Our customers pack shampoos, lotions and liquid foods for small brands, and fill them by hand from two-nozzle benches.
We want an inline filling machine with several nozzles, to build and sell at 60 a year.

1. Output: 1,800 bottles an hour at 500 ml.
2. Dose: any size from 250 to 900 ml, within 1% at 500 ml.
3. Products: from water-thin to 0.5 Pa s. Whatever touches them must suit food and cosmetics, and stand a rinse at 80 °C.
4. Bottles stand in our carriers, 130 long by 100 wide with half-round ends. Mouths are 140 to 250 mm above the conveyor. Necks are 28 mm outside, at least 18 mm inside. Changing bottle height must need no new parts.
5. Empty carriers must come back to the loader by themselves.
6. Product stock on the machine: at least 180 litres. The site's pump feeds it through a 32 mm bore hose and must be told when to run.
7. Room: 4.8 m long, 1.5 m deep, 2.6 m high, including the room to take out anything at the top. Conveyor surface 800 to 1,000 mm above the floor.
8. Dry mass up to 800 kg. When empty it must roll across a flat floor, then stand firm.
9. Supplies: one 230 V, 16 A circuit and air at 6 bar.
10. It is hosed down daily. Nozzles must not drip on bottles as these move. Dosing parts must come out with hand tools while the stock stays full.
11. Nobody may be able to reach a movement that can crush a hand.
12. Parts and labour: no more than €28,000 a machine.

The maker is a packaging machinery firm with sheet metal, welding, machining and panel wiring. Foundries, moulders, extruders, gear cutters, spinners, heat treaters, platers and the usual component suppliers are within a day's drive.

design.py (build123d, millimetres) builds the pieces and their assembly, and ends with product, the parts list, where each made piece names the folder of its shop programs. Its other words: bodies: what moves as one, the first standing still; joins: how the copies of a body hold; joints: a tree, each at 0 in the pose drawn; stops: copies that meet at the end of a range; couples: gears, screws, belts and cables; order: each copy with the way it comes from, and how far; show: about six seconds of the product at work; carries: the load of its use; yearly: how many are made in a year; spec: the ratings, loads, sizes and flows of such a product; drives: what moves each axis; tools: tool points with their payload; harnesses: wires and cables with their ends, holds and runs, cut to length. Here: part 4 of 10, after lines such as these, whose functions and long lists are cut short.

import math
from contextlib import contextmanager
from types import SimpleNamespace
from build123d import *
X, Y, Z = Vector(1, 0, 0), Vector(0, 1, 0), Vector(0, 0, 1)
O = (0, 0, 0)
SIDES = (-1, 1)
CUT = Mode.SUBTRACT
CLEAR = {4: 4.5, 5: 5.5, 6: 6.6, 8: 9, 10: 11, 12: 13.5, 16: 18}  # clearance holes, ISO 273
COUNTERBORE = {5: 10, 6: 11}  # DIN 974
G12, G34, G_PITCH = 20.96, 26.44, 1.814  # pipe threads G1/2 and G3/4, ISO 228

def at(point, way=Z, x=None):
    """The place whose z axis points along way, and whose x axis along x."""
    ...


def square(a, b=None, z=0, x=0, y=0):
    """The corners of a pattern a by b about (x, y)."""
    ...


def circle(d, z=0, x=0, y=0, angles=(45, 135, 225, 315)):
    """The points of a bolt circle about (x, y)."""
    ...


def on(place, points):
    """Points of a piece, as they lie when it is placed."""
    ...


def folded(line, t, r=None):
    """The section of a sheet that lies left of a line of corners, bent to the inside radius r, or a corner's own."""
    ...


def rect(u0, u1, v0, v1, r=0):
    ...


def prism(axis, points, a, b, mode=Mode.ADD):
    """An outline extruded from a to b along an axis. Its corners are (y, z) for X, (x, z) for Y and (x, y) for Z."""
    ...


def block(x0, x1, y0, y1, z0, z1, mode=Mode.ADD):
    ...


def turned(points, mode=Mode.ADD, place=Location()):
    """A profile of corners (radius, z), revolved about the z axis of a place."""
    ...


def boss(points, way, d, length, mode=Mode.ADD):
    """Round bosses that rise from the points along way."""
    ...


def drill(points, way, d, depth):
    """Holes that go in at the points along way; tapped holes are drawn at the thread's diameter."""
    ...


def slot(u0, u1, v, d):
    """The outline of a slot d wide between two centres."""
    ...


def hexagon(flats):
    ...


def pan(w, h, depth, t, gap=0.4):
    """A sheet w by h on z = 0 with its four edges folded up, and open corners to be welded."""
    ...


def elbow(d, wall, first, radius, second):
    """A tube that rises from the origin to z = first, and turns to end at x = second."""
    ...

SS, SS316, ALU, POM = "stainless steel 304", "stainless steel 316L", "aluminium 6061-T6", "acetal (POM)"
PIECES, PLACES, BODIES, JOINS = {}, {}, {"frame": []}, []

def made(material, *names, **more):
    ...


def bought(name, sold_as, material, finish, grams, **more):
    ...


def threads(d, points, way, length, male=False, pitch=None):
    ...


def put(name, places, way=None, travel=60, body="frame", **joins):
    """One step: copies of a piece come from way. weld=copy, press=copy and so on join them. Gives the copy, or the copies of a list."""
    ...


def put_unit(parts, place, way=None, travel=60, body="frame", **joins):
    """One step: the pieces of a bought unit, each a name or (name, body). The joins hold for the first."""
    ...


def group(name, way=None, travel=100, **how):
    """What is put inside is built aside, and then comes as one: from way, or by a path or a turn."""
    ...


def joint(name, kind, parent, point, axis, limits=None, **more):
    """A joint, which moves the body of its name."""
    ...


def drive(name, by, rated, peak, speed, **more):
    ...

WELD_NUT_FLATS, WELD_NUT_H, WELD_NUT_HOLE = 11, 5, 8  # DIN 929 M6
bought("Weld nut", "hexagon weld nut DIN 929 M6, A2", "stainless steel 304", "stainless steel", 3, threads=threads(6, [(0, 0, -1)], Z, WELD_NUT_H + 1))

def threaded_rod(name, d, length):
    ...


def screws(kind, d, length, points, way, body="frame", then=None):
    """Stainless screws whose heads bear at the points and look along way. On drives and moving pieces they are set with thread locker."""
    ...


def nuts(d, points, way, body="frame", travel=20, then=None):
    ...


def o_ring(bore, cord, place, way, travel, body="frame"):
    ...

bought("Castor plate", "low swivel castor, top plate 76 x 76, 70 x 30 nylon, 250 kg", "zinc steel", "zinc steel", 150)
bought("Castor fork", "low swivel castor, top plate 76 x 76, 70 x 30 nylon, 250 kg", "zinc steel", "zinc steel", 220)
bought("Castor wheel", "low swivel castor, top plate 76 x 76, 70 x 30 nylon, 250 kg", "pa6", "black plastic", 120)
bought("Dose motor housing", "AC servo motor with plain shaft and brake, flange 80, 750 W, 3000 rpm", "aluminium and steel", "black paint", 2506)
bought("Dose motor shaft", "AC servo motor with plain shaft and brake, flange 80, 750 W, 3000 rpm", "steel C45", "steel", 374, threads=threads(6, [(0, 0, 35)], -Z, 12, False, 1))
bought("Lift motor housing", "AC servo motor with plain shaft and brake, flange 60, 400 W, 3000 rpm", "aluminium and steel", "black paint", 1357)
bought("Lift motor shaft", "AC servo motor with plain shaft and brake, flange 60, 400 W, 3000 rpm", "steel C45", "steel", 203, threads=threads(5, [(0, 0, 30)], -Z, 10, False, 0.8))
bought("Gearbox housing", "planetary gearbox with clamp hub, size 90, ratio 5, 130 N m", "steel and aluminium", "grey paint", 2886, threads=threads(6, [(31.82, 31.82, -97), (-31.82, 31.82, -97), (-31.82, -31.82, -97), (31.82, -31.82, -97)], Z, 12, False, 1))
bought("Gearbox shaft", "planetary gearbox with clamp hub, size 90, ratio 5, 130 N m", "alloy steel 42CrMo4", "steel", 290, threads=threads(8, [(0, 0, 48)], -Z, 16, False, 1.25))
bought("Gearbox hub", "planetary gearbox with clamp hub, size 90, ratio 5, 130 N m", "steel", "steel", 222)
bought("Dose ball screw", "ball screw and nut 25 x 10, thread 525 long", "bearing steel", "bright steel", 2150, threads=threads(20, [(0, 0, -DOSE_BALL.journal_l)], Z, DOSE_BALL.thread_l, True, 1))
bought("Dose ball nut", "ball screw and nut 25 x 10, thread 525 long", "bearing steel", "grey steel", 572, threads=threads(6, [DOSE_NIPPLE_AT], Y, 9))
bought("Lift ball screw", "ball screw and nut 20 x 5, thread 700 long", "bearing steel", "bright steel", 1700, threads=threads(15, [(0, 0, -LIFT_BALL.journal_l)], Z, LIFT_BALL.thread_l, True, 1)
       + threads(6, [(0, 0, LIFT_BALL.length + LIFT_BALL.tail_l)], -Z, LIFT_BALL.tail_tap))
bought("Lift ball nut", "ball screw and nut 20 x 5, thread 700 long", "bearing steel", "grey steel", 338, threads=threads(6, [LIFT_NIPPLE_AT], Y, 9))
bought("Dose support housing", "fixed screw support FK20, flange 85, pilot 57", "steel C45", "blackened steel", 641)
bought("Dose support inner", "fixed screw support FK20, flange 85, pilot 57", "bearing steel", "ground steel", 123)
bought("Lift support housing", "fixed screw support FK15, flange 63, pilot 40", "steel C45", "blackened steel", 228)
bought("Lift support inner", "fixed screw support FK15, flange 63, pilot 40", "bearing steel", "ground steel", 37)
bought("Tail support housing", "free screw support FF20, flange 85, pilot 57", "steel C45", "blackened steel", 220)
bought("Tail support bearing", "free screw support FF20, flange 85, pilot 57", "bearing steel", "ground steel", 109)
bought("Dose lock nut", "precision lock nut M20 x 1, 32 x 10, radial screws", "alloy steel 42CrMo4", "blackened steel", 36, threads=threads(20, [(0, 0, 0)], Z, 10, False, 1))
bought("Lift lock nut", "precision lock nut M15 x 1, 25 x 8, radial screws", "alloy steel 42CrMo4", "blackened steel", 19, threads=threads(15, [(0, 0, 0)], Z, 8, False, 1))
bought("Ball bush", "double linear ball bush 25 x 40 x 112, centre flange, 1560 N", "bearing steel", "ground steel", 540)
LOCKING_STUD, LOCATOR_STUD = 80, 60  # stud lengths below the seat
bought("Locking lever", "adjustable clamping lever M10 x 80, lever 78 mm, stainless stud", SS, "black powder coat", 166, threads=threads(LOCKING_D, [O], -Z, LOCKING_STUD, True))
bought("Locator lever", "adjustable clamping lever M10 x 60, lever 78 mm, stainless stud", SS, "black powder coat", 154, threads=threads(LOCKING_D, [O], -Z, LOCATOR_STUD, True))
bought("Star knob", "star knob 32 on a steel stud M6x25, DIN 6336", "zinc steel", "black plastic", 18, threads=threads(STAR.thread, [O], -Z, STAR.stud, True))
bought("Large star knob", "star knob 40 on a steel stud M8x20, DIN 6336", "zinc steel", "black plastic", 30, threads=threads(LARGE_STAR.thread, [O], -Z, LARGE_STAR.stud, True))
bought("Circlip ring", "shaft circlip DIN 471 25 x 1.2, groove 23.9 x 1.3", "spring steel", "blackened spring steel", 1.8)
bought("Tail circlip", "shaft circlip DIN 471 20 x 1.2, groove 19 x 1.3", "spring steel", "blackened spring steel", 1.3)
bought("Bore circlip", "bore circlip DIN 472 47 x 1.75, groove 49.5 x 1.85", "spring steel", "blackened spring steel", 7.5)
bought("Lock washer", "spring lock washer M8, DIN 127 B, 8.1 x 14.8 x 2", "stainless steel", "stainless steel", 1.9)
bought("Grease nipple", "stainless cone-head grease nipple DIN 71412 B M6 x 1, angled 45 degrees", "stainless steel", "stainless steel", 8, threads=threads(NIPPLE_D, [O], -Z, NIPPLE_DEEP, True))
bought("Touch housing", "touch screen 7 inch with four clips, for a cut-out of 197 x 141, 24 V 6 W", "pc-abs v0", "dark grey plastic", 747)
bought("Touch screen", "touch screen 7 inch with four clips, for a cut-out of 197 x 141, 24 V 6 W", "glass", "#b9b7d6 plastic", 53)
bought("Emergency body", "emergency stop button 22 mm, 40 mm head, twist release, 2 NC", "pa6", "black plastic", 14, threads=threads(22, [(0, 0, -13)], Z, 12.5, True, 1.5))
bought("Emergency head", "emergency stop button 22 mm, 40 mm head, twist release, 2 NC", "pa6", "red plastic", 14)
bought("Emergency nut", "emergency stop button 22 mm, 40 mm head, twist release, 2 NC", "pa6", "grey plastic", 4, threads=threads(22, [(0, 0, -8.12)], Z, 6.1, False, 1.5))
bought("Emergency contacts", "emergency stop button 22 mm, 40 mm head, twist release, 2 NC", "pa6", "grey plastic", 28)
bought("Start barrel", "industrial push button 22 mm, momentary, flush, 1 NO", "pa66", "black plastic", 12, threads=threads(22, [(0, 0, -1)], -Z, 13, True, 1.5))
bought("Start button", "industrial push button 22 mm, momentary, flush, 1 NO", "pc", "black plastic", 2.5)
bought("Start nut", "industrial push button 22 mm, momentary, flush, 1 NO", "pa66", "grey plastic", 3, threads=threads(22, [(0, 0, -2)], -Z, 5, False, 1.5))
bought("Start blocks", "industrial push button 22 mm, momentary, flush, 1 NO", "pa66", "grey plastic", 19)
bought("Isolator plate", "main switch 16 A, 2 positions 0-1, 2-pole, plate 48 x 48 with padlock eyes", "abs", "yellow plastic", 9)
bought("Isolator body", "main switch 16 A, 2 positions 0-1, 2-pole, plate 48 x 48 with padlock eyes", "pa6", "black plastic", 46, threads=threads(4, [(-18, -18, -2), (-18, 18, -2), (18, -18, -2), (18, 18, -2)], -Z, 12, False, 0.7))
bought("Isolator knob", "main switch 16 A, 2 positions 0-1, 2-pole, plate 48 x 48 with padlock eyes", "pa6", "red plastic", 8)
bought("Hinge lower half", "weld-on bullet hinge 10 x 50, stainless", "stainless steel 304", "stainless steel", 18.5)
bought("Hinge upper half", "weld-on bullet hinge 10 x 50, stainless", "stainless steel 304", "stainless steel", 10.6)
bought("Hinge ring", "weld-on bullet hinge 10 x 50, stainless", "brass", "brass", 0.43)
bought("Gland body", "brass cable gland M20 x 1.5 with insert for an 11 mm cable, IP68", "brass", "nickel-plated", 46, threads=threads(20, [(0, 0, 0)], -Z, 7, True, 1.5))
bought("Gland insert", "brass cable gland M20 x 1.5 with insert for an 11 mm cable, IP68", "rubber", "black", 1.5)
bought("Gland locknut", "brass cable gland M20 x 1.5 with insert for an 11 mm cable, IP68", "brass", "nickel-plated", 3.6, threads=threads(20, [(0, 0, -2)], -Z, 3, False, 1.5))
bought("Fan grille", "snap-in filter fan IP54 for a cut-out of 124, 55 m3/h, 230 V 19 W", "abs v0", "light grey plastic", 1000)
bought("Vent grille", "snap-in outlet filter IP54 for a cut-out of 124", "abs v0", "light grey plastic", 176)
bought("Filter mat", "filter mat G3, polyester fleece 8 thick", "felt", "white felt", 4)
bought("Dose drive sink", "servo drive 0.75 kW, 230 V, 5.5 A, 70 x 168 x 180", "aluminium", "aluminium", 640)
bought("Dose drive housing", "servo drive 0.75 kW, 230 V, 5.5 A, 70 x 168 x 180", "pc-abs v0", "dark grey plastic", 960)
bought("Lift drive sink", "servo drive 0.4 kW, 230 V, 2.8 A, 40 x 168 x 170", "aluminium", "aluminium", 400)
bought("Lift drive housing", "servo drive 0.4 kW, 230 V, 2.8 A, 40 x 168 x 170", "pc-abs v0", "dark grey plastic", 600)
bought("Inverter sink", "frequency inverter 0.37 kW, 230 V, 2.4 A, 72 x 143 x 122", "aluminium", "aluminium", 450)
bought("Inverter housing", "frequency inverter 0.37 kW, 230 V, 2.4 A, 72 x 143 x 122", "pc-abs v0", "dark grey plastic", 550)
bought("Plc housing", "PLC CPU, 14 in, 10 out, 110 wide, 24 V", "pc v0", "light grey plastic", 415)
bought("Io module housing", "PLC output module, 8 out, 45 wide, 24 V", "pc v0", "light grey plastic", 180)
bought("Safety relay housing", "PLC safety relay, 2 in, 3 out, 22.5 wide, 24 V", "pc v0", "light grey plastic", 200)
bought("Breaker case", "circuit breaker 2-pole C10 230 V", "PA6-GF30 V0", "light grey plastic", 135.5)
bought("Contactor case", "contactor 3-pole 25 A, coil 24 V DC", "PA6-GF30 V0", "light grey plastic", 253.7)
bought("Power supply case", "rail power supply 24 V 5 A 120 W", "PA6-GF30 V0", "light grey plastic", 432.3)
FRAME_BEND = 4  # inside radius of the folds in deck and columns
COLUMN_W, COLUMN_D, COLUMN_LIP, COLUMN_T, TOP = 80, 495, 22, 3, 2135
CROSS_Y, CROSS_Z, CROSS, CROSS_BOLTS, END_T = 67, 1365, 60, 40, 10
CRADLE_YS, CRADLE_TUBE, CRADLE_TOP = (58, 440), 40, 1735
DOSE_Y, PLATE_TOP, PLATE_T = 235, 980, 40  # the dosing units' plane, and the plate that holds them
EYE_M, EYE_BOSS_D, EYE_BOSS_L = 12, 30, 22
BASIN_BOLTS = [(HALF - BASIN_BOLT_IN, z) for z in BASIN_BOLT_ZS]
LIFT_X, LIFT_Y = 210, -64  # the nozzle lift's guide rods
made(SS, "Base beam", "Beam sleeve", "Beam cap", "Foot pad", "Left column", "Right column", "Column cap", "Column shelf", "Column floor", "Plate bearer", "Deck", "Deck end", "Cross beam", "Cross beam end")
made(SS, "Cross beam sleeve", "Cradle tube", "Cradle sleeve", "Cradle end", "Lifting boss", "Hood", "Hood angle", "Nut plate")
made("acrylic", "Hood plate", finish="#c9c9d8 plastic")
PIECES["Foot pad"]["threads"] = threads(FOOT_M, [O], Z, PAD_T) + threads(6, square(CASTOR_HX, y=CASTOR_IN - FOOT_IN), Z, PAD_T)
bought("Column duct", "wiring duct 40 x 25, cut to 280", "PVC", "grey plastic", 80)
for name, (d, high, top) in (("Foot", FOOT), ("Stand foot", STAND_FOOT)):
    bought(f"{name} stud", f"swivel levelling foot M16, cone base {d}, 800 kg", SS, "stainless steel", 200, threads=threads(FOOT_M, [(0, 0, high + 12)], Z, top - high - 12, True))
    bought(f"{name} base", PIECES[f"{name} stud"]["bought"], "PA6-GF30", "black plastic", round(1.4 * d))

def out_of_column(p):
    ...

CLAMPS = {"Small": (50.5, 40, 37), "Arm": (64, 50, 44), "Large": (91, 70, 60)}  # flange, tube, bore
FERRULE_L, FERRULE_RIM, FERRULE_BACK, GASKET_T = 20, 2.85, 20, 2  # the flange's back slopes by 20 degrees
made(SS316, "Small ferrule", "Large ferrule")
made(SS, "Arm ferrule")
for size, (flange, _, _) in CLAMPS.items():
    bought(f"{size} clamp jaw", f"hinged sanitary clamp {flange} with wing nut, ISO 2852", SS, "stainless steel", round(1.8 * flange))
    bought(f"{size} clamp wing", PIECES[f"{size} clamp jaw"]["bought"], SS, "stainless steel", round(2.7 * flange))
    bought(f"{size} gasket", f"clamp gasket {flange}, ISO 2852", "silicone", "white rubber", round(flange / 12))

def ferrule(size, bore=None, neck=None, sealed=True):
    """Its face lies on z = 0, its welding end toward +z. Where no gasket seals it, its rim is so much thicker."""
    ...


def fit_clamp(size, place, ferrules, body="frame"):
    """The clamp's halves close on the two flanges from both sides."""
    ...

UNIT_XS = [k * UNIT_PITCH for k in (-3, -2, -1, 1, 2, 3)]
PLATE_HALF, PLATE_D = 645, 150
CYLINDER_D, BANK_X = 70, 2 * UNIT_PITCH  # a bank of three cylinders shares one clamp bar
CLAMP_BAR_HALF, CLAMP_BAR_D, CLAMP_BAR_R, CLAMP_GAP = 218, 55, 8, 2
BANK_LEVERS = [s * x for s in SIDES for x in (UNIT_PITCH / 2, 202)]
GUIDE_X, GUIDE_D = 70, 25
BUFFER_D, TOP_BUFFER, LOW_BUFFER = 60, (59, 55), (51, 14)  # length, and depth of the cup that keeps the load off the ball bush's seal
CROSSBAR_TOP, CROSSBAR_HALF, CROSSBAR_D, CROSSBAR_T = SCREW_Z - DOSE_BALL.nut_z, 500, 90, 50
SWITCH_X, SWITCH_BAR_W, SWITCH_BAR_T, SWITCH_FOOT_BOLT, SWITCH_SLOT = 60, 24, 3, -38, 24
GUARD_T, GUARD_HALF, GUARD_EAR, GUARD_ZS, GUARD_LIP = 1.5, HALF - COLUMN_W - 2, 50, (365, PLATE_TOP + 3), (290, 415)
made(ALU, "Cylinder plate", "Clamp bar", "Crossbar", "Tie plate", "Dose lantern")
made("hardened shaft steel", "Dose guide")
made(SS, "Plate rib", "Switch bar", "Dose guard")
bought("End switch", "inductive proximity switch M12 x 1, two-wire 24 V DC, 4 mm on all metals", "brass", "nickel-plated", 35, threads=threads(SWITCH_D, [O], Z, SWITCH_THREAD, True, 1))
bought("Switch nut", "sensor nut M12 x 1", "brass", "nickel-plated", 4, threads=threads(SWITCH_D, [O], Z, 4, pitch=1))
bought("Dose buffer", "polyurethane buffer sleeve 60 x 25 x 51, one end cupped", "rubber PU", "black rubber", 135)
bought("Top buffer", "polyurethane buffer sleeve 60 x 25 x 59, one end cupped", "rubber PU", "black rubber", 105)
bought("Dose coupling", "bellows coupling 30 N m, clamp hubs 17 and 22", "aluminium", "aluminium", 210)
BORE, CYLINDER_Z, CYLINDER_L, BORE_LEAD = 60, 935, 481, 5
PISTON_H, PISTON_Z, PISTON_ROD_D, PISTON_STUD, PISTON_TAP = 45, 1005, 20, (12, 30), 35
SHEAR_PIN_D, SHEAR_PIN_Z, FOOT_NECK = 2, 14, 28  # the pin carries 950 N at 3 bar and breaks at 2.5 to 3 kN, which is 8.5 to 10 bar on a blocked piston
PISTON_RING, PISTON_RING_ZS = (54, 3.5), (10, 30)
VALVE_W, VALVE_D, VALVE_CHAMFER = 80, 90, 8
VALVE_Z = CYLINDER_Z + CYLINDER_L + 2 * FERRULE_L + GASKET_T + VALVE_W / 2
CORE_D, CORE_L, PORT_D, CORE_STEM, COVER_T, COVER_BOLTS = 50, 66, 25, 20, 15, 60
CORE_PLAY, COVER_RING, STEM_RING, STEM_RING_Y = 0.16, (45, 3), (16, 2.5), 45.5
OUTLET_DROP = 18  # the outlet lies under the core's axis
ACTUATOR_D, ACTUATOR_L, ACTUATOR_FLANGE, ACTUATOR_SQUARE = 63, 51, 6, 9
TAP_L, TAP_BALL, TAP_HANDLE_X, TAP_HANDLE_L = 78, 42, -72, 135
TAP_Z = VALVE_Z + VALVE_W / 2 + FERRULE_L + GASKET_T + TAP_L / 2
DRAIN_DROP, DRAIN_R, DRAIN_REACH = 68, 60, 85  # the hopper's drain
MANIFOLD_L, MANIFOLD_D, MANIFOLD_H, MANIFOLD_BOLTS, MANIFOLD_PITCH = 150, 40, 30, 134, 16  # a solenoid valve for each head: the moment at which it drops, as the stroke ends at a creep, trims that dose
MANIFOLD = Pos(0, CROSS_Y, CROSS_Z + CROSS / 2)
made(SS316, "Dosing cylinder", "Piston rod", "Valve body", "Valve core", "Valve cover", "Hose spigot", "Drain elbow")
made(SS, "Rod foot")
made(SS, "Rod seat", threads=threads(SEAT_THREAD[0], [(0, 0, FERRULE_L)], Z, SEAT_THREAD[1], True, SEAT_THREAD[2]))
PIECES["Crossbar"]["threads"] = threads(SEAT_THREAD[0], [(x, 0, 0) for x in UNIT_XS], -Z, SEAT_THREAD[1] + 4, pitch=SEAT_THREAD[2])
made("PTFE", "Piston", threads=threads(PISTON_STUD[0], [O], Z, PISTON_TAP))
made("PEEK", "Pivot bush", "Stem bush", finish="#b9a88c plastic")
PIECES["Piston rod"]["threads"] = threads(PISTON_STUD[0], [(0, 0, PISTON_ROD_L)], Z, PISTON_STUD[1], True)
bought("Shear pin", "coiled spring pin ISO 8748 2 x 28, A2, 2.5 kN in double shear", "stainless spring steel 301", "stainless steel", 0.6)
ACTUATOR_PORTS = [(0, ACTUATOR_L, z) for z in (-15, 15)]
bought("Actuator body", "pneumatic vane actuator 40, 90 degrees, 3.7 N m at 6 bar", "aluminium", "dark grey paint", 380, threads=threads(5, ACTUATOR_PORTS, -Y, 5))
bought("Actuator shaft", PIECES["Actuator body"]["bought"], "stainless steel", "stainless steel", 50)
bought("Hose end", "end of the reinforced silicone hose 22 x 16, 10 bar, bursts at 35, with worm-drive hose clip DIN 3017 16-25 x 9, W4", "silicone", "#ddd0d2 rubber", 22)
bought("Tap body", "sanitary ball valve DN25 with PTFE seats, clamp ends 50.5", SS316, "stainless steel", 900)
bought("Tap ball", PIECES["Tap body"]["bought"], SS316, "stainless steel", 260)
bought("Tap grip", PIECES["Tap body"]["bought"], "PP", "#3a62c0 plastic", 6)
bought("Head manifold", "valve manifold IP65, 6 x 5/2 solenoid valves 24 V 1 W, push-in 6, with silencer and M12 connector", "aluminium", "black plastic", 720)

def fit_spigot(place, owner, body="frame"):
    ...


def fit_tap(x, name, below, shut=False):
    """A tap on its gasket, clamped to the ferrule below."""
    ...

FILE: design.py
def fit_cylinder(k, x):
    """Gives the tube and its ferrule."""
    here, rod_joint = lambda z: Vector(x, DOSE_Y, z), CROSSBAR_TOP + FERRULE_L
    seat = put("Rod seat", at(here(rod_joint), -Z), Z, 30, "dose")
    with group(f"cylinder {k}", Y, 350):
        tube = put("Dosing cylinder", here(CYLINDER_Z), clamp="Cylinder plate-1")  # welded, then honed
        mouth = put("Large ferrule", at(here(CYLINDER_Z + CYLINDER_L + FERRULE_L), -Z), Z, weld=tube)
        with group(f"piston {k}", -Z, 130):
            rod = put("Piston rod", here(rod_joint), body="dose")
            foot = put("Rod foot", here(rod_joint), -Z, 30, "dose")
            put("Shear pin", at(here(rod_joint + SHEAR_PIN_Z) - X * FOOT_NECK / 2, X), X, 45, "dose", press=[foot, rod])
            put("Piston", here(PISTON_Z), Z, 50, "dose")
            for z in PISTON_RING_ZS:
                o_ring(*PISTON_RING, here(PISTON_Z + z), Z, 45, "dose")
    fit_clamp("Small", here(rod_joint), [seat, foot], "dose")
    return tube, mouth


def fit_valve(k, x, mouth):
    """Gives the valve's tap."""
    here, valve = lambda z, y=0: Vector(x, DOSE_Y + y, z), f"valve {k}"
    seam = CYLINDER_Z + CYLINDER_L + FERRULE_L + GASKET_T / 2
    put("Large gasket", here(seam), Z, 20)
    with group(f"rotary valve {k}", Z, 30):
        body = put("Valve body", here(VALVE_Z))
        lower = put("Large ferrule", here(seam + GASKET_T / 2), -Z, weld=body)
        upper = put("Small ferrule", at(here(VALVE_Z + VALVE_W / 2 + FERRULE_L), -Z), Z, weld=body)
        fit_spigot(at(here(VALVE_Z - OUTLET_DROP, 3 - VALVE_D / 2), -Y), body)
        put("Pivot bush", at(here(VALVE_Z, -CORE_L / 2), -Y), Y, 100, press=body)
        with group(f"core {k}", Y, 100):
            put("Valve core", here(VALVE_Z), body=valve)
            o_ring(*STEM_RING, at(here(VALVE_Z, STEM_RING_Y), Y), Y, 30, valve)
        with group(f"cover {k}", Y, 40):
            cover = put("Valve cover", here(VALVE_Z, VALVE_D / 2))
            o_ring(*COVER_RING, at(here(VALVE_Z, (VALVE_D + CORE_L) / 4), Y), -Y, 20)
            put("Stem bush", at(here(VALVE_Z, CORE_L / 2), Y), -Y, 20, press=cover)
        actuator = put_unit(["Actuator body", ("Actuator shaft", valve)], here(VALVE_Z, VALVE_D / 2 + COVER_T), Y)
        screws("Cap screw", 6, 30, on(at(here(VALVE_Z, VALVE_D / 2 + COVER_T + ACTUATOR_FLANGE), Y), square(COVER_BOLTS)), Y)
        air_elbows(valve, on(Pos(here(VALVE_Z, VALVE_D / 2 + COVER_T)), ACTUATOR_PORTS), Y, X if x < 0 else -X)
    fit_clamp("Large", here(seam), [mouth, lower])
    joint(valve, "hinge", "frame", here(VALVE_Z), Y, (0, 90))
    drive(valve, actuator, 3.7, 3.7, 360)
    return fit_tap(x, f"tap {k}", upper)


def fit_dosing_units():
    """Gives the taps."""
    tubes, mouths = zip(*[fit_cylinder(k, x) for k, x in enumerate(UNIT_XS, 1)])
    for s, bank in zip(SIDES, (tubes[:3], tubes[3:])):
        put("Clamp bar", (s * BANK_X, DOSE_Y, PLATE_TOP), Y, 90, clamp=list(bank))
        for x in BANK_LEVERS:
            put("Locking lever", at((s * BANK_X + x, DOSE_Y + CLAMP_BAR_D, PLATE_TOP - PLATE_T / 2), Y, -Z), Y, LOCKING_STUD + 10)
    return [fit_valve(k, x, mouth) for k, (x, mouth) in enumerate(zip(UNIT_XS, mouths), 1)]


# ======================================================================== hopper: 210 litres
HOPPER_HALF, HOPPER_FRONT, HOPPER_REAR, HOPPER_T = 535, 10 - DOSE_Y, 485 - DOSE_Y, 2  # from the outlets' line
HOPPER_Z, HOPPER_H, HOPPER_FLAT, HOPPER_SLOPE = 1685, 457, 40, 90
HOPPER_RIM, HOPPER_BEND = 35, 6  # the rims are folded in, and keep the long walls within 1 of straight under a full load of water
OUTLET_Z = TAP_Z + TAP_L / 2 + GASKET_T  # the outlets' clamp faces
LUG_BOLT_X, LUG_T, LUG_H = HOPPER_HALF + 28, 4, 100
LID_SKIRT, LID_GAP, LID_Y = 20, 3, (HOPPER_FRONT + HOPPER_REAR) / 2
MANWAY_X, MANWAY_D, MANWAY_COLLAR, MANWAY_SKIRT, MANWAY_T = 100, 316, 16, 14, 1.5
PROBE_X, PROBE_L, PROBE_BOSS_H, PROBE_SOCKET = 420, 380, 15, (21, 0, 15)
FEED_X, FEED_Z, FEED_R, FEED_REACH, FEED_HOSE, FEED_SPIGOT_L = -485, 2258, 65, 72, 32, 42  # the feed elbow stands above the hood

made(SS316, "Hopper shell", "Hopper end", "Hopper lid", "Hopper neck", "Manway collar", "Manway cover", "Feed elbow", "Feed spigot", "Probe boss")
made(SS, "Hopper lug")
PIECES["Probe boss"]["threads"] = threads(G12, [O], Z, PROBE_BOSS_H, pitch=G_PITCH)
bought("Level probe", "capacitive level probe G1/2, 24 V, rod 380, M12 socket", SS316, "stainless steel", 350, threads=threads(G12, [O], -Z, 14, True, G_PITCH))
bought("Cover knob", "mushroom knob 32, M6 bush", "PA6", "black plastic", 12, threads=threads(6, [O], Z, 12))
bought("Knob stud", "weld stud ISO 13918 PT M6 x 10, A4", SS316, "stainless steel", 2, threads=threads(6, [O], Z, 10, True))


def hopper_line(r):
    corners = [(HOPPER_FRONT, HOPPER_H), (HOPPER_FRONT, HOPPER_SLOPE), (-HOPPER_FLAT, 0), (HOPPER_FLAT, 0), (HOPPER_REAR, HOPPER_SLOPE), (HOPPER_REAR, HOPPER_H)]
    return [(y, z, r) for y, z in corners]


def make_hopper_shell():
    """Origin: under the middle outlet."""
    with BuildPart() as shell:
        prism("X", folded([(HOPPER_FRONT + HOPPER_RIM, HOPPER_H), *hopper_line(HOPPER_BEND), (HOPPER_REAR - HOPPER_RIM, HOPPER_H)], HOPPER_T), HOPPER_T - HOPPER_HALF, HOPPER_HALF - HOPPER_T)
        drill([(x, 0, 0) for x in (0, *UNIT_XS)], Z, CLAMPS["Small"][1], HOPPER_T)
    return shell.part


def make_hopper_end():
    with BuildPart() as end:
        prism("X", hopper_line(HOPPER_BEND + HOPPER_T), -HOPPER_T / 2, HOPPER_T / 2)
    return end.part


def make_hopper_lid():
    """Rests on the rims and lifts off for cleaning; its skirt hangs over the walls. Lies on its face, +y to the front."""
    over = 2 * (HOPPER_T + LID_GAP)
    with BuildPart() as lid:
        pan(2 * HOPPER_HALF + over, HOPPER_REAR - HOPPER_FRONT + over, LID_SKIRT, HOPPER_T)
        for x, d in ((FEED_X, CLAMPS["Small"][2]), (MANWAY_X, MANWAY_D), (PROBE_X, 22)):
            drill([(x, LID_Y, 0)], Z, d, HOPPER_T)
    return lid.part


def make_hopper_neck():
    """A long ferrule, welded into the floor. Origin: its clamp face."""
    with BuildPart() as neck:
        ferrule("Small")
        turned(rect(CLAMPS["Small"][2] / 2, CLAMPS["Small"][1] / 2, FERRULE_L, HOPPER_Z + HOPPER_T - OUTLET_Z))
    return neck.part


def make_hopper_lug():
    with BuildPart() as lug:
        prism("Y", folded([(0, LUG_H), (0, 0), (44, 0)], LUG_T, 5), -20, 20)
        drill([(LUG_BOLT_X - HOPPER_HALF, 0, 0)], Z, CLEAR[8], LUG_T)
    return lug.part


def make_manway_collar():
    with BuildPart() as collar:
        turned(rect(MANWAY_D / 2, MANWAY_D / 2 + HOPPER_T, 0, MANWAY_COLLAR))
    return collar.part


def make_manway_cover():
    """A spun cap without a hole, whose skirt sheds water outside the collar. Lies on its face."""
    r = MANWAY_D / 2 + HOPPER_T + MANWAY_T + 2 * LID_GAP
    with BuildPart() as cover:
        turned(folded([(0, 0), (r, 0), (r + 3, MANWAY_SKIRT)], MANWAY_T, 4))
    return cover.part


def make_knob_stud():
    """Origin: on top of its flange."""
    with BuildPart() as stud:
        turned([(0, -1), (3.75, -1), (3.75, 0), (3, 0), (3, 9.4), (2.4, 10), (0, 10)])
    return stud.part


def make_cover_knob():
    with BuildPart() as knob:
        turned([(0, 0), (7, 0), (7, 14, 3), (16, 17, 3), (16, 26, 4), (0, 26)])
        drill([O], Z, 6, 12)
    return knob.part


def make_feed_elbow():
    with BuildPart() as tube:
        elbow(CLAMPS["Small"][1], 1.5, FEED_Z - HOPPER_Z - HOPPER_H - HOPPER_T, FEED_R, FEED_REACH)
    return tube.part


def make_feed_spigot():
    """Clamp end 50.5 to a hose."""
    r = FEED_HOSE / 2
    with BuildPart() as spigot:
        ferrule("Small", bore=2 * r - 4, neck=2 * r)
        turned([(r - 2, FERRULE_L), (r, FERRULE_L), (r, FEED_SPIGOT_L - 11.5), (r + 1, FEED_SPIGOT_L - 10), (r - 0.5, FEED_SPIGOT_L), (r - 2, FEED_SPIGOT_L)])
    return spigot.part


def make_probe_boss():
    with BuildPart() as part:
        turned(rect(G12 / 2, 17.5, 0, PROBE_BOSS_H))  # G1/2 port
    return part.part


def make_level_probe():
    with BuildPart() as probe:
        turned([(0, -PROBE_L), (4, -PROBE_L), (4, -14), (G12 / 2, -14), (G12 / 2, 0), (11, 0), (11, 24), (0, 24)])
        prism("Z", hexagon(27), 0, 8)
        boss([PROBE_SOCKET], -X, 12, PROBE_SOCKET[0])
    return probe.part


def fit_hopper(taps):
    here = lambda x, z: Vector(x, DOSE_Y, z)
    top, feed = HOPPER_Z + HOPPER_H + HOPPER_T, FEED_X - FEED_REACH - FERRULE_L
    put("Small gasket", [here(x, OUTLET_Z - GASKET_T / 2) for x in UNIT_XS], Z, 20)
    with group("hopper", Z, 520):  # TIG welded with argon backing
        shell = put("Hopper shell", here(0, HOPPER_Z))
        ends = [put("Hopper end", here(s * (HOPPER_HALF - HOPPER_T / 2), HOPPER_Z), s * X, weld=shell) for s in SIDES]
        for s, end in zip(SIDES, ends):
            put("Hopper lug", [at((s * HOPPER_HALF, y, CRADLE_TOP), Z, s * X) for y in CRADLE_YS], s * X, weld=end)
            put("Lifting boss", at(here(s * HOPPER_HALF, top - 2 * EYE_BOSS_D), s * X), s * X, weld=end)
        outlets = put("Hopper neck", [here(x, OUTLET_Z) for x in (*UNIT_XS, 0)], -Z, weld=shell)
    with group("hopper lid", Z):
        lid = put("Hopper lid", at(here(0, top) + Y * LID_Y, -Z), rests=[shell, *ends])
        put("Manway collar", here(MANWAY_X, top), Z, weld=lid)
        put("Probe boss", here(PROBE_X, top), Z, weld=lid)
        bend = put("Feed elbow", at(here(FEED_X, top), Z, -X), Z, weld=lid)
        inlet = put("Small ferrule", at(here(feed, FEED_Z), X), -X, weld=bend)
    lugs = [Vector(s * LUG_BOLT_X, y, CRADLE_TOP) for s in SIDES for y in CRADLE_YS]
    screws("Cap screw", 8, 55, [p + Z * LUG_T for p in lugs], Z)
    nuts(8, [p - Z * CRADLE_TUBE for p in lugs], -Z)
    with group("drain", -Z, 20):
        low = TAP_Z - TAP_L / 2 - GASKET_T
        bend = put("Drain elbow", at(here(0, low - FERRULE_L), -Z, Y))
        put("Small ferrule", at((0, DOSE_Y + DRAIN_REACH + FERRULE_L, low - FERRULE_L - DRAIN_DROP), -Y), Y, weld=bend)
        drain = fit_tap(0, "drain tap", put("Small ferrule", at(here(0, low), -Z), Z, weld=bend), shut=True)
        put("Small gasket", here(0, OUTLET_Z - GASKET_T / 2), Z, 20)
    for x, tap, outlet in zip((*UNIT_XS, 0), (*taps, drain), outlets):
        fit_clamp("Small", here(x, OUTLET_Z - GASKET_T / 2), [tap, outlet])
    seam = at(here(feed - GASKET_T / 2, FEED_Z), X)
    put("Small gasket", seam, -X, 20)
    fit_clamp("Small", seam * Rot(0, 0, -40), [inlet, put("Feed spigot", at(here(feed - GASKET_T, FEED_Z), -X), -X)])
    put("Level probe", here(PROBE_X, top + PROBE_BOSS_H), Z, PROBE_L + 10)
    with group("manway cover", Z, 40):
        crown = here(MANWAY_X, top + MANWAY_COLLAR + MANWAY_T)
        cover = put("Manway cover", at(crown, -Z), body="manway")
        put("Knob stud", crown + Z, Z, body="manway", weld=cover)
        put("Cover knob", crown + Z, Z, body="manway")
    joint("manway", "slide", "frame", here(MANWAY_X, top), Z, (0, 100), loose=True)
    put("Head manifold", MANIFOLD, Z)
    screws("Cap screw", 5, 100, [(s * MANIFOLD_BOLTS / 2, CROSS_Y, CROSS_Z + CROSS / 2 + MANIFOLD_H) for s in SIDES], Z)
    nuts(5, [(s * MANIFOLD_BOLTS / 2, CROSS_Y, CROSS_Z - CROSS / 2) for s in SIDES], -Z)


# ======================================================================== catch basin
BASIN_HALF, BASIN_FRONT, BASIN_TOP, BASIN_H = 668, -541, 702, 205
BASIN_FACE, BASIN_FOLD = 137, -314  # the front wall's height, and where the slope meets the floor
BASIN_T, BASIN_SIDE_T, BASIN_BACK_T = 2, 4, 8
BASIN_IN, BASIN_FLOOR = BASIN_HALF - BASIN_SIDE_T, BASIN_TOP - BASIN_H
SHELF_TOP, SHELF_FRONT, SHELF_T = 740, -129, 3
LIFT_BASE_BOLTS = square(500, 60)
MOTOR_WAY = (86, 68)  # the lift motor is lowered out through the dry room's floor
SPLASH_HALF, SPLASH_LAP, SPLASH_FOLD, SPLASH_EDGE = 583, 40, 983, (150, 1000)
STEADY_Z, STEADY_H, STEADY_W, STEADY_NOSE, STEADY_BOLTS, STEADY_GRIP = 953, 36, 66, 24, 46, 40
SENSOR_BOX, SENSOR_BOX_BOLTS = at((400, 0, 810), -Y), [(x, 0, 0) for x in (-54, 54)]
DRIVE_FLOOR_LINE = [(0, BASIN_FLOOR + 25), (0, 455), (GUARD_LIP[0] + 10, GUARD_LIP[1] + 3)]  # y and z
SILL_W, SILL_T, SILL_REAR = 62, 8, -105
SILL_X, BRACKET_X = BASIN_IN + SILL_W / 2, BASIN_IN + SILL_W / 2
DRAIN_AT, DRAIN_H = (-410, -285), 18
HANGER_X, HANGER_Y, HANGER_PITCH, HANGER_DROP, HANGER_BAR = 275, -54, 56, 60, (120, 20, 28)
LOOP_Y, LOOP_R = -320, 165  # the conveyor's middle line and half width
BRACKET_LEG, BRACKET_T, BRACKET_HOLE = 34, 4, 21

made(SS, "Basin trough", "Basin side", "Basin back", "Lift shelf", "Splash wall", "Drive floor", "Basin sill", "Drain socket", "Hanger stud", "Conveyor bracket")
made(ALU, "Hanger bar")
PIECES["Drain socket"]["threads"] = threads(G34, [O], -Z, DRAIN_H, pitch=G_PITCH)


def basin_line():
    return [(BASIN_FRONT, 0), (BASIN_FRONT, -BASIN_FACE, 4), (BASIN_FOLD, -BASIN_H, 4), (-BASIN_BACK_T, -BASIN_H)]


def make_basin_trough():
    """The basin's pieces have their origin at its upper rear edge."""
    with BuildPart() as trough:
        prism("X", folded([(BASIN_FRONT + 15, 0), *[p[:2] for p in basin_line()]], BASIN_T), -BASIN_IN, BASIN_IN)
        drill([(*DRAIN_AT, -BASIN_H)], Z, 24, BASIN_T)
        prism("Z", rect(-MOTOR_WAY[0] / 2, MOTOR_WAY[0] / 2, LIFT_Y - MOTOR_WAY[1] / 2, LIFT_Y + MOTOR_WAY[1] / 2, 6), -BASIN_H, BASIN_T - BASIN_H, CUT)
    return trough.part


def make_basin_side():
    """Its ear shuts the dry room's end."""
    top = SHELF_TOP - BASIN_TOP
    with BuildPart() as side:
        prism("X", [*basin_line(), (-BASIN_BACK_T, top), (SHELF_FRONT, top, FRAME_BEND + SHELF_T), (SHELF_FRONT, 0)], -BASIN_SIDE_T / 2, BASIN_SIDE_T / 2)
    return side.part


def make_basin_back():
    with BuildPart() as back:
        block(-BASIN_HALF, BASIN_HALF, -BASIN_BACK_T, 0, -BASIN_H, SHELF_TOP - SHELF_T - BASIN_TOP)
        drill([(s * x, 0, z - BASIN_TOP) for s in SIDES for x, z in BASIN_BOLTS], -Y, 8, BASIN_BACK_T)
        for x in (-380, 0, 380):  # hand holes to the lift motor and the lines
            prism("Y", rect(x - 165, x + 165, 30 - BASIN_H, -SPLASH_LAP - 5, 20), -BASIN_BACK_T, 0, CUT)
    return back.part


def make_lift_shelf():
    """Roof and front wall of the dry room in the basin's rear. It lies on the basin's back, and is welded tight all round: to trough, sides and splash wall."""
    top, hole = SHELF_TOP - BASIN_TOP, LIFT_LANTERN / 2 + 2
    with BuildPart() as shelf:
        prism("X", folded([(0, top), (SHELF_FRONT, top), (SHELF_FRONT, BASIN_T - BASIN_H)], SHELF_T, FRAME_BEND), -BASIN_IN, BASIN_IN)
        prism("Z", rect(-hole, hole, LIFT_Y - hole, LIFT_Y + hole, 4), top - SHELF_T, top, CUT)
        drill(on(Pos(0, LIFT_Y, top), LIFT_BASE_BOLTS), -Z, WELD_NUT_HOLE, SHELF_T)
    return shelf.part


def make_splash_wall():
    with BuildPart() as wall:
        prism("X", folded([(SPLASH_EDGE[0], SPLASH_EDGE[1] - BASIN_TOP), (0, SPLASH_FOLD - BASIN_TOP, 4), (0, -SPLASH_LAP)], BASIN_T), -SPLASH_HALF, SPLASH_HALF)
        drill([(s * LIFT_X + k * STEADY_BOLTS / 2, 0, STEADY_Z - BASIN_TOP) for s in SIDES for k in SIDES], Y, CLEAR[6], BASIN_T)
        drill(on(Pos(0, 0, -BASIN_TOP) * SENSOR_BOX, [O]), Y, 14, BASIN_T)  # for the sensor box's cable
        drill(on(Pos(0, 0, -BASIN_TOP) * SENSOR_BOX, SENSOR_BOX_BOLTS), Y, CLEAR[4], BASIN_T)
    return wall.part


def make_drive_floor():
    """Shuts the dosing drive from below, and leads what drips from the pistons onto the rear guard."""
    half, front, bar, rear = GUIDE_X + BUFFER_D / 2 + 4, DOSE_Y - BUFFER_D / 2 - 8, DOSE_Y - PLATE_D / 2 - SWITCH_BAR_T - 4, COLUMN_D
    left, right = (SWITCH_X + s * (SWITCH_BAR_W / 2 + 4) for s in SIDES)
    with BuildPart() as floor:
        prism("X", folded([(y, z - BASIN_TOP) for y, z in DRIVE_FLOOR_LINE], BASIN_T), -GUARD_HALF, GUARD_HALF)
        prism("Z", [(-half, rear), (-half, front, 10), (left, front, 3), (left, bar, 3), (right, bar, 3), (right, front, 3), (half, front, 10), (half, rear)], -BASIN_TOP, 0, CUT)
    return floor.part


def make_basin_sill():
    """Notched for the side's ear. Origin: in its middle plane."""
    half, notch = SILL_W / 2, (BASIN_SIDE_T - SILL_W / 2, SHELF_FRONT)
    with BuildPart() as sill:
        prism("Z", [(-half, BASIN_FRONT, 3), (half, BASIN_FRONT, 3), (half, SILL_REAR, 3), (notch[0], SILL_REAR), notch, (-half, notch[1])], -SILL_T / 2, SILL_T / 2)
        drill([(0, LOOP_Y + s * (LOOP_R + BRACKET_HOLE), -SILL_T / 2) for s in SIDES], Z, 8, SILL_T)
    return sill.part


def make_drain_socket():
    with BuildPart() as socket:
        turned(rect(G34 / 2, 17.5, -DRAIN_H, 0))  # G3/4 port
    return socket.part


def make_hanger_stud():
    with BuildPart() as stud:
        boss([O], -Z, 12, HANGER_DROP)
        drill([(0, 0, -HANGER_DROP)], Z, 6, 16)
    return stud.part


def make_hanger_bar():
    """The site's supply lines may be hung on it."""
    length, deep, high = HANGER_BAR
    with BuildPart() as bar:
        block(-length / 2, length / 2, -deep / 2, deep / 2, -high, 0)
        for d, depth in ((CLEAR[6], high), (COUNTERBORE[6], 8)):
            drill([(s * HANGER_PITCH / 2, 0, -high) for s in SIDES], Z, d, depth)
    return bar.part


def make_conveyor_bracket():
    with BuildPart() as bracket:
        prism("X", folded([(0, BRACKET_LEG), (0, 0), (BRACKET_LEG, 0)], BRACKET_T, 5), -18, 18)
        drill([(0, BRACKET_HOLE, 0)], Z, CLEAR[8], BRACKET_T)
        drill([(0, 0, BRACKET_HOLE)], Y, CLEAR[8], BRACKET_T)
    return bracket.part


def fit_basin():
    top = (0, 0, BASIN_TOP)
    with group("basin", -Y, 350):  # TIG welded
        trough = put("Basin trough", top)
        back = put("Basin back", top, Y, weld=trough)
        sides = [put("Basin side", (s * (BASIN_HALF - BASIN_SIDE_T / 2), 0, BASIN_TOP), s * X, weld=[trough, back]) for s in SIDES]
        with group("lift shelf", Z, 260):
            shelf = put("Lift shelf", top, weld=[trough, *sides])
            put("Weld nut", [at(p, -Z) for p in on(Pos(0, LIFT_Y, SHELF_TOP - SHELF_T), LIFT_BASE_BOLTS)], -Z, 260, weld=shelf)
        wall = put("Splash wall", top, Y, weld=[back, shelf])
        put("Drive floor", top, Y, weld=back)
        for s, side in zip(SIDES, sides):
            put("Basin sill", at((s * SILL_X, 0, BASIN_TOP + SILL_T / 2), s * Z, s * X), Z, weld=side)
        put("Drain socket", (*DRAIN_AT, BASIN_FLOOR), -Z, weld=trough)
        studs = [Vector(HANGER_X + s * HANGER_PITCH / 2, HANGER_Y, BASIN_FLOOR) for s in SIDES]
        put("Hanger stud", studs, -Z, weld=trough)
        put("Hanger bar", (HANGER_X, HANGER_Y, BASIN_FLOOR - HANGER_DROP), -Z)
        screws("Cap screw", 6, 30, [p - Z * (HANGER_DROP + HANGER_BAR[2] - 8) for p in studs], -Z)
        stick_mounts(wall)
    screws("Cap screw", 8, 12, [(s * x, COLUMN_T, z) for s in SIDES for x, z in BASIN_BOLTS], Y, then=lambda p: [(0, 30, 0), *out_of_column(p)])


# ======================================================================== oval conveyor
CHAIN_PITCH, TEETH, STRAIGHT_LINKS = 40, 19, 98
LOOP_X, LOOP_HALF = 270, STRAIGHT_LINKS * CHAIN_PITCH / 2  # its middle, and from there to a wheel
LANE_R = CHAIN_PITCH / 2 / math.sin(math.pi / TEETH)
LANE_Y = LOOP_Y - LANE_R
LOOP_Z, SIDE_H, SIDE_T, SEAM = BASIN_TOP + SILL_T, 156, 2, 162  # heights below are counted from LOOP_Z
INNER_R, SIDE_HALF = LOOP_R - SIDE_T, LOOP_HALF - SEAM
FLOOR_T, RIB_T, TRACK_Z, TRACK_TOP, TRACK_W, TRACK_GROOVE, TRACK_TAP = 5, 15, 122, 162, 83, 27, 22
SLAT_W, SLAT_T, SLAT_GAP, ROLLER_D, ROLLER_Z, LINK_Z, LINK_W = 82.6, 10, 3, 20, 142, 156, 24
TRACK_XS, TRACK_SCREW_Z = (-1423, -1174, -931, -717, -470, -215, 105, 394, 577, 680, 974, 1234, 1444, 1695, 1899, 1958), 132
TRACKS = [f"Track {letter}" for letter in "ABCDE"]  # from the left
TRACK_PITCH, TRACK_GAP, TRACK_SLIP = 2 * SIDE_HALF / len(TRACKS), 5, 2  # 40 K make a length grow by 4.7 on the steel, and move its furthest screw by 1.9
TRACK_LEAD = 1.5  # the chamfer that leads the slats onto each length
RIB_XS, RIB_ZS, END_RIB = (-1166, -640, 226, LOOP_X - SIDE_HALF + 3 * TRACK_PITCH, 1158, 1695), (14, 88), 58  # the fourth carries both ends of a joint in the tracks
RIB_SCREWS = [(x, z) for x in RIB_XS for z in RIB_ZS]
CURVE_SCREWS, CURVE_ANGLES = (95, 30), (-70, 0, 70)
SPLICE_SCREWS, SPLICE_T = [(190, 110), (190, 73), (190, 36), (135, 110), (135, 73)], 8  # from the wheel, and high
POST_XS = {-1: (-1422, -670, 696, 2004), 1: (-1377, -480, 807, 1927)}  # front and rear
INNER_POST_XS = {-1: (-1395, -249, 700, 1950), 1: (-1395, -33, 792, 1965)}
TALL_POST_XS = POST_XS[-1][1:3]
POST_D, POST_OUT, POST_Z, POST_TOP, TALL_POST_TOP, POST_FOOT_H = 12, 80, 72, 265, 336, 30
POST_HOLE, HOLDER_W = POST_D + 0.1, 25  # in the blocks that are set on a post
RAIL_D, RAIL_Z, RAIL_BLOCK_H, RAIL_GAP, INNER_GAP = 12, 190, 25, 66, 19  # the gaps: post to rail, between centres
OUTER_RAIL_R, OUTER_RAIL_PAST, INNER_RAIL_R, INNER_RAIL_PAST = LOOP_R + POST_OUT - RAIL_GAP, 22, 62, -12
COVER_HALF, COVER_H, COVER_XS = SIDE_HALF - 2, 36, (RIB_XS[0], RIB_XS[2], RIB_XS[-1])
FLOOR_BACK, NIP_WALL, NIP_LIP, NIP_GAP, NIP_BOLTS = 160, 132, END_RIB - 10, 2, [(-150, s * 50, 0) for s in SIDES]  # the floor's edge and the guard under the teeth, from the wheel's axis
NIP_TOP, SHOE_BOLTS, SHOE_TIP = TRACK_Z + SIDE_T, [(-120, s * 68, 0) for s in SIDES], 45  # the wheel shoe lies on that guard
DRAIN_SLOTS, DRAIN_SLOT_W, DRAIN_SLOT_XS = (-32, -16, 0, 16, 32), 8, (90, 130)  # in the end's floor; no finger passes them

BLOCK_H, BLOCK_HALF, BLOCK_ENDS, BLOCK_BOLTS = 50, 70, (-90, 50), square(60, 90)
TAKE_UP = 25  # the whole left end slides out so far, which takes up 50 of chain; from 40 on, a link comes out and the end goes back
JACK_D, JACK_L, JACK_Y, JACK_Z, JACK_PAST = 12, 540, 95, 107, 16  # two threaded rods push it off the first rib
BEARING, BEARING_ZS = (25, 47, 12), (110, -43)  # 6005; the upper one lies right under the wheel, and bears 1.2 times the chain's pull
TOWER_D, TOWER_SPIGOT, TOWER_TOP = 70, 60, BEARING_ZS[0] + BEARING[2]
SHAFT_SEAT, HOUSING_SEAT, SHAFT_D, HOUSING_LIP = BEARING[0] + 0.01, BEARING[1] - 0.02, 30, 40  # k5 and N7, and their shoulders
WHEEL_Z, WHEEL_TOP, WHEEL_KEY, MOTOR_KEY = 125, TRACK_TOP - 0.5, (8, 7, 25), (6, 6, 50)
WHEEL_RIM, TOOTH_TOP, TOOTH_R = 106, LINK_Z - 2.5, LANE_R + 5  # the slats' inner edges ride on the rim
WASHER_D, WASHER_T = 40, 3
GEARHEAD, GEARHEAD_BOLTS, GEARHEAD_BORE, GEARMOTOR_L = 104, 80, 18, 288
CHEEK_W, CHEEK_T, CHEEK_H, CHEEK_BOLTS = 96, 12, 117, square(64, 118)
HEAD_FLANGE, HEAD_H, STAND_TUBE, STAND_WALL, STAND_TUBE_Z = 38, 102, 50, 2, 108
HEAD_BOLT, HEAD_LUG_L, CLAMP_LUG_D, CLAMP_SLIT = Vector(0, -38, 22 - HEAD_H), 48, 22, 3
TRIPOD_R, TRIPOD_TOP, TRIPOD_HUB_H, TRIPOD_SOLE, TRIPOD_ANGLES = 232, 246, 90, 102, (57, 177, 297)

made(SS, "Front side plate", "Rear side plate", "End shell", "End floor", "Splice plate", "Take-up plate", "Nip guard", "Middle cover left", "Middle cover right", "Outer rail", "Inner rail")
made(SS, "Rail post", "Tall post", "Inner post", "Rail block", "Inner block", "Cover spacer", "Drive shaft", "Idler shaft", "Wheel washer", "Stand tube")
made(ALU, "Conveyor rib", "Post foot", "Rest block", "Bearing block", "Bearing tower", "Bearing spacer", "Stand cheek", "Chain wheel")
made("UHMW-PE", *TRACKS, "Curve track", "Wheel shoe")
threaded_rod("Jack rod", JACK_D, JACK_L)
bought("Slat chain", "carousel slat chain with rollers 20 and tapered slats 82.6 wide, 8600 mm long, slats 40 mm apart", POM, "#dedbdb plastic", 9500)
bought("Gearmotor case", "right-angle gear motor 200 W 3 x 230 V, 75:1, hollow shaft 18", "aluminium", "#35335f paint", 6200)
bought("Gearmotor shaft", PIECES["Gearmotor case"]["bought"], "steel C45", "steel", 400)
bought("Tripod head", "conveyor support head with slit collar for tube 50", "PA6-GF30", "black plastic", 620)
bought("Tripod base", "conveyor tripod base for tube 50, with clamp bolts and M16 inserts", "PA6-GF30", "black plastic", 1900, threads=threads(16, circle(2 * TRIPOD_R, TRIPOD_SOLE, angles=TRIPOD_ANGLES), Z, 45))
bought("Tube plug", "ribbed plug for round tube 50 x 2", "LDPE", "black plastic", 11)
PIECES["Bearing inner"] = PIECES["Bearing outer"] = {"bought": "BEARING 6005"}
bought("Wheel key", "parallel key DIN 6885 A 8 x 7 x 25", SS, "stainless steel", 10)
bought("Gearmotor key", "parallel key DIN 6885 A 6 x 6 x 50", SS, "stainless steel", 14)


def splice_screws(end):
    """From the wheel, and high. At the left end the side plate's screws stand further in, at the start of their slots."""
    return [(x + TAKE_UP * (end < 0 and x > SEAM), z) for x, z in SPLICE_SCREWS]


def side_splices(end):
    return [(LOOP_X + end * (LOOP_HALF - x), z) for x, z in splice_screws(end) if x > SEAM]


def track_screws(name):
    """A track's middle and its screws. The first, nearest the middle, fixes it; the others slip in slots as it grows."""
    middle = LOOP_X - SIDE_HALF + (TRACKS.index(name) + 0.5) * TRACK_PITCH
    return middle, sorted((x for x in TRACK_XS if abs(x - middle) < TRACK_PITCH / 2), key=lambda x: abs(x - middle))


def side_plate(s):
    """Origin: the middle of its lower outer edge."""
    holes = RIB_SCREWS + side_splices(1) + [(track_screws(name)[1][0], TRACK_SCREW_Z) for name in TRACKS]
    holes += [(x, POST_Z + POST_FOOT_H / 2) for x in POST_XS[s]] + [(k * BRACKET_X, BRACKET_HOLE) for k in SIDES]
    if s < 0:
        holes += [(end + x, GATE_BAR_Z - LOOP_Z + z) for end in GATE_END_XS for x, z, _ in GATE_END_BOLTS]
    slots = [(x - TAKE_UP, x, z) for x, z in side_splices(-1)] + [(x - TRACK_SLIP, x + TRACK_SLIP, TRACK_SCREW_Z) for name in TRACKS for x in track_screws(name)[1][1:]]
    with BuildPart() as plate:
        block(-SIDE_HALF, SIDE_HALF, 0, -s * SIDE_T, 0, SIDE_H)
        drill([(x - LOOP_X, 0, z) for x, z in holes], -s * Y, CLEAR[8], SIDE_T)
        for start, end, z in slots:
            prism("Y", slot(start - LOOP_X, end - LOOP_X, z, CLEAR[8]), 0, -s * SIDE_T, CUT)
    return plate.part


def make_front_side_plate():
    return side_plate(-1)


def make_rear_side_plate():
    return side_plate(1)


def hairpin(inner, outer):
    """A band round a wheel, with legs back to the seam."""
    return [(-SEAM, -outer), (outer, -outer, outer), (outer, outer, outer), (-SEAM, outer), (-SEAM, inner), (inner, inner, inner), (inner, -inner, inner), (-SEAM, -inner)]


def curve_screws():
    """Place and outward way of the screws into a curve track."""
    straight = [(Vector(-x, s * LOOP_R, TRACK_SCREW_Z), s * Y) for s in SIDES for x in CURVE_SCREWS]
    return straight + [(Vector(p), Vector(*p[:2]).normalized()) for p in circle(2 * LOOP_R, TRACK_SCREW_Z, angles=CURVE_ANGLES)]


def make_end_shell():
    """The end's pieces have their origin on the wheel's axis, at the conveyor's underside."""
    with BuildPart() as shell:
        prism("Z", hairpin(INNER_R, LOOP_R), 0, SIDE_H)
        drill([(-x, -LOOP_R, z) for x, z in SPLICE_SCREWS + [(END_RIB, z) for z in RIB_ZS] if x < SEAM], Y, CLEAR[8], 2 * LOOP_R)
        for p, way in curve_screws():
            drill([p], -way, CLEAR[8], 2 * SIDE_T)
    return shell.part


def make_end_floor():
    with BuildPart() as floor:
        prism("Z", [(-FLOOR_BACK, -INNER_R), (INNER_R, -INNER_R, INNER_R), (INNER_R, INNER_R, INNER_R), (-FLOOR_BACK, INNER_R)], 0, FLOOR_T)
        drill([O], Z, TOWER_D + 2, FLOOR_T)
        for y in DRAIN_SLOTS:
            prism("Z", slot(*DRAIN_SLOT_XS, y, DRAIN_SLOT_W), 0, FLOOR_T, CUT)
        drill(BLOCK_BOLTS, Z, CLEAR[8], FLOOR_T)
        drill(NIP_BOLTS, Z, 6, FLOOR_T)
    return floor.part


def make_nip_guard():
    """Shuts the wheel's room from the conveyor's open underside, from one splice plate to the other. Its shelf lies on the end's rib, and carries the wheel shoe."""
    half, wing = INNER_R - (TRACK_W - TRACK_GROOVE) / 2 - NIP_GAP, INNER_R - SPLICE_T - NIP_GAP - 1
    with BuildPart() as guard:
        prism("Y", folded([(-FLOOR_BACK, FLOOR_T), (-NIP_WALL, FLOOR_T), (-NIP_WALL, TRACK_Z), (-NIP_LIP, TRACK_Z)], SIDE_T), -half, half)
        prism("X", rect(-wing, wing, FLOOR_T + 3 * SIDE_T, NIP_TOP - 3 * SIDE_T, 2), -NIP_WALL - SIDE_T, -NIP_WALL)
        drill([(-NIP_WALL, s * JACK_Y, JACK_Z) for s in SIDES], -X, CLEAR[JACK_D], SIDE_T)
        drill(NIP_BOLTS, Z, CLEAR[6], FLOOR_T + SIDE_T)
        drill(SHOE_BOLTS, Z, WELD_NUT_HOLE, NIP_TOP)
    return guard.part


def make_wheel_shoe():
    """Carries the slats' inner halves on from the straight tracks. Its two tongues reach over the teeth, past the place where the wheel's rim takes the slats."""
    half = INNER_R - (TRACK_W + TRACK_GROOVE) / 2
    with BuildPart() as shoe:
        block(-SEAM, -SHOE_TIP, -half, half, NIP_TOP, TRACK_TOP)
        drill([O], Z, 2 * (WHEEL_RIM + NIP_GAP), TRACK_TOP)
        drill([O], Z, 2 * (TOOTH_R + NIP_GAP), TOOTH_TOP + 1.5)
        chamfer(shoe.edges().group_by(Axis.Z)[-1], TRACK_LEAD)
        drill(SHOE_BOLTS, Z, CLEAR[6], TRACK_TOP)
    return shoe.part


def splice_plate(end):
    holes = [(-x, -SPLICE_T / 2, z) for x, z in splice_screws(end)]
    with BuildPart() as plate:
        prism("Y", rect(holes[0][0] - 17, 45 - SEAM, 20, TRACK_Z, 3), -SPLICE_T / 2, SPLICE_T / 2)
        drill(holes, Y, 8, SPLICE_T)
    return plate.part


def make_splice_plate():
    return splice_plate(1)


def make_take_up_plate():
    return splice_plate(-1)


def make_conveyor_rib():
    with BuildPart() as rib:
        block(-RIB_T / 2, RIB_T / 2, -INNER_R, INNER_R, FLOOR_T, TRACK_Z)
        prism("X", rect(40 - INNER_R, INNER_R - 40, 30, TRACK_Z - 30, 12), -RIB_T, RIB_T, CUT)
        for s in SIDES:
            drill([(0, s * INNER_R, z) for z in RIB_ZS], -s * Y, 8, 22)
        drill([(0, 0, TRACK_Z)], -Z, 6, 18)
        drill([(-RIB_T / 2, s * JACK_Y, JACK_Z) for s in SIDES], X, CLEAR[JACK_D], RIB_T)
    return rib.part


def track_section():
    half, groove, high = TRACK_W / 2, TRACK_GROOVE / 2, TRACK_TOP - TRACK_Z
    return [(-half, 0), (half, 0), (half, high), (groove, high), (groove, 16), (-groove, 16), (-groove, high), (-half, high)]


def track(name):
    """Tapped from both sides, so that it serves either lane."""
    (middle, xs), half, top = track_screws(name), (TRACK_PITCH - TRACK_GAP) / 2, TRACK_TOP - TRACK_Z
    with BuildPart() as strip:
        prism("X", track_section(), -half, half)
        for s in SIDES:
            drill([(x - middle, s * TRACK_W / 2, TRACK_SCREW_Z - TRACK_Z) for x in xs], -s * Y, 8, TRACK_TAP)
            prism("Y", [(s * half, top), (s * (half - TRACK_LEAD), top), (s * half, top - TRACK_LEAD)], -TRACK_W / 2, TRACK_W / 2, CUT)
    return strip.part


def make_track_a():
    return track("Track A")


def make_track_b():
    return track("Track B")


def make_track_c():
    return track("Track C")


def make_track_d():
    return track("Track D")


def make_track_e():
    return track("Track E")


def make_curve_track():
    with BuildPart() as strip:
        prism("Z", hairpin(INNER_R - (TRACK_W - TRACK_GROOVE) / 2, INNER_R), TRACK_Z, TRACK_TOP)
        for p, way in curve_screws():
            drill([p], -way, 8, TRACK_TAP + SIDE_T)
    return strip.part


def middle_cover(end):
    """One half: the whole is longer than laser and brake, so the halves are welded and the seam ground flush."""
    half = INNER_R - TRACK_W - 2
    holes = [(x, s * (INNER_RAIL_R - INNER_GAP)) for s in SIDES for x in INNER_POST_XS[s]] + [(x, 0) for x in COVER_XS]
    with BuildPart() as cover:
        prism("X", folded([(half, 0), (half, COVER_H), (-half, COVER_H), (-half, 0)], SIDE_T), 0, end * COVER_HALF)
        drill([(x - LOOP_X, y, COVER_H) for x, y in holes if (x - LOOP_X) * end > 0], -Z, CLEAR[6], SIDE_T)
        if end < 0:  # under the drip tray's spout
            x, wide, long = SPOUT_X - LOOP_X, SPOUT_SLOT[0] / 2, SPOUT_SLOT[1] / 2
            prism("Z", rect(x - wide, x + wide, -long, long, wide), COVER_H - SIDE_T, COVER_H, CUT)
    return cover.part


def make_middle_cover_left():
    return middle_cover(-1)


def make_middle_cover_right():
    return middle_cover(1)


def make_cover_spacer():
    with BuildPart() as spacer:
        turned(rect(CLEAR[6] / 2, 7, 0, COVER_H - SIDE_T))
    return spacer.part
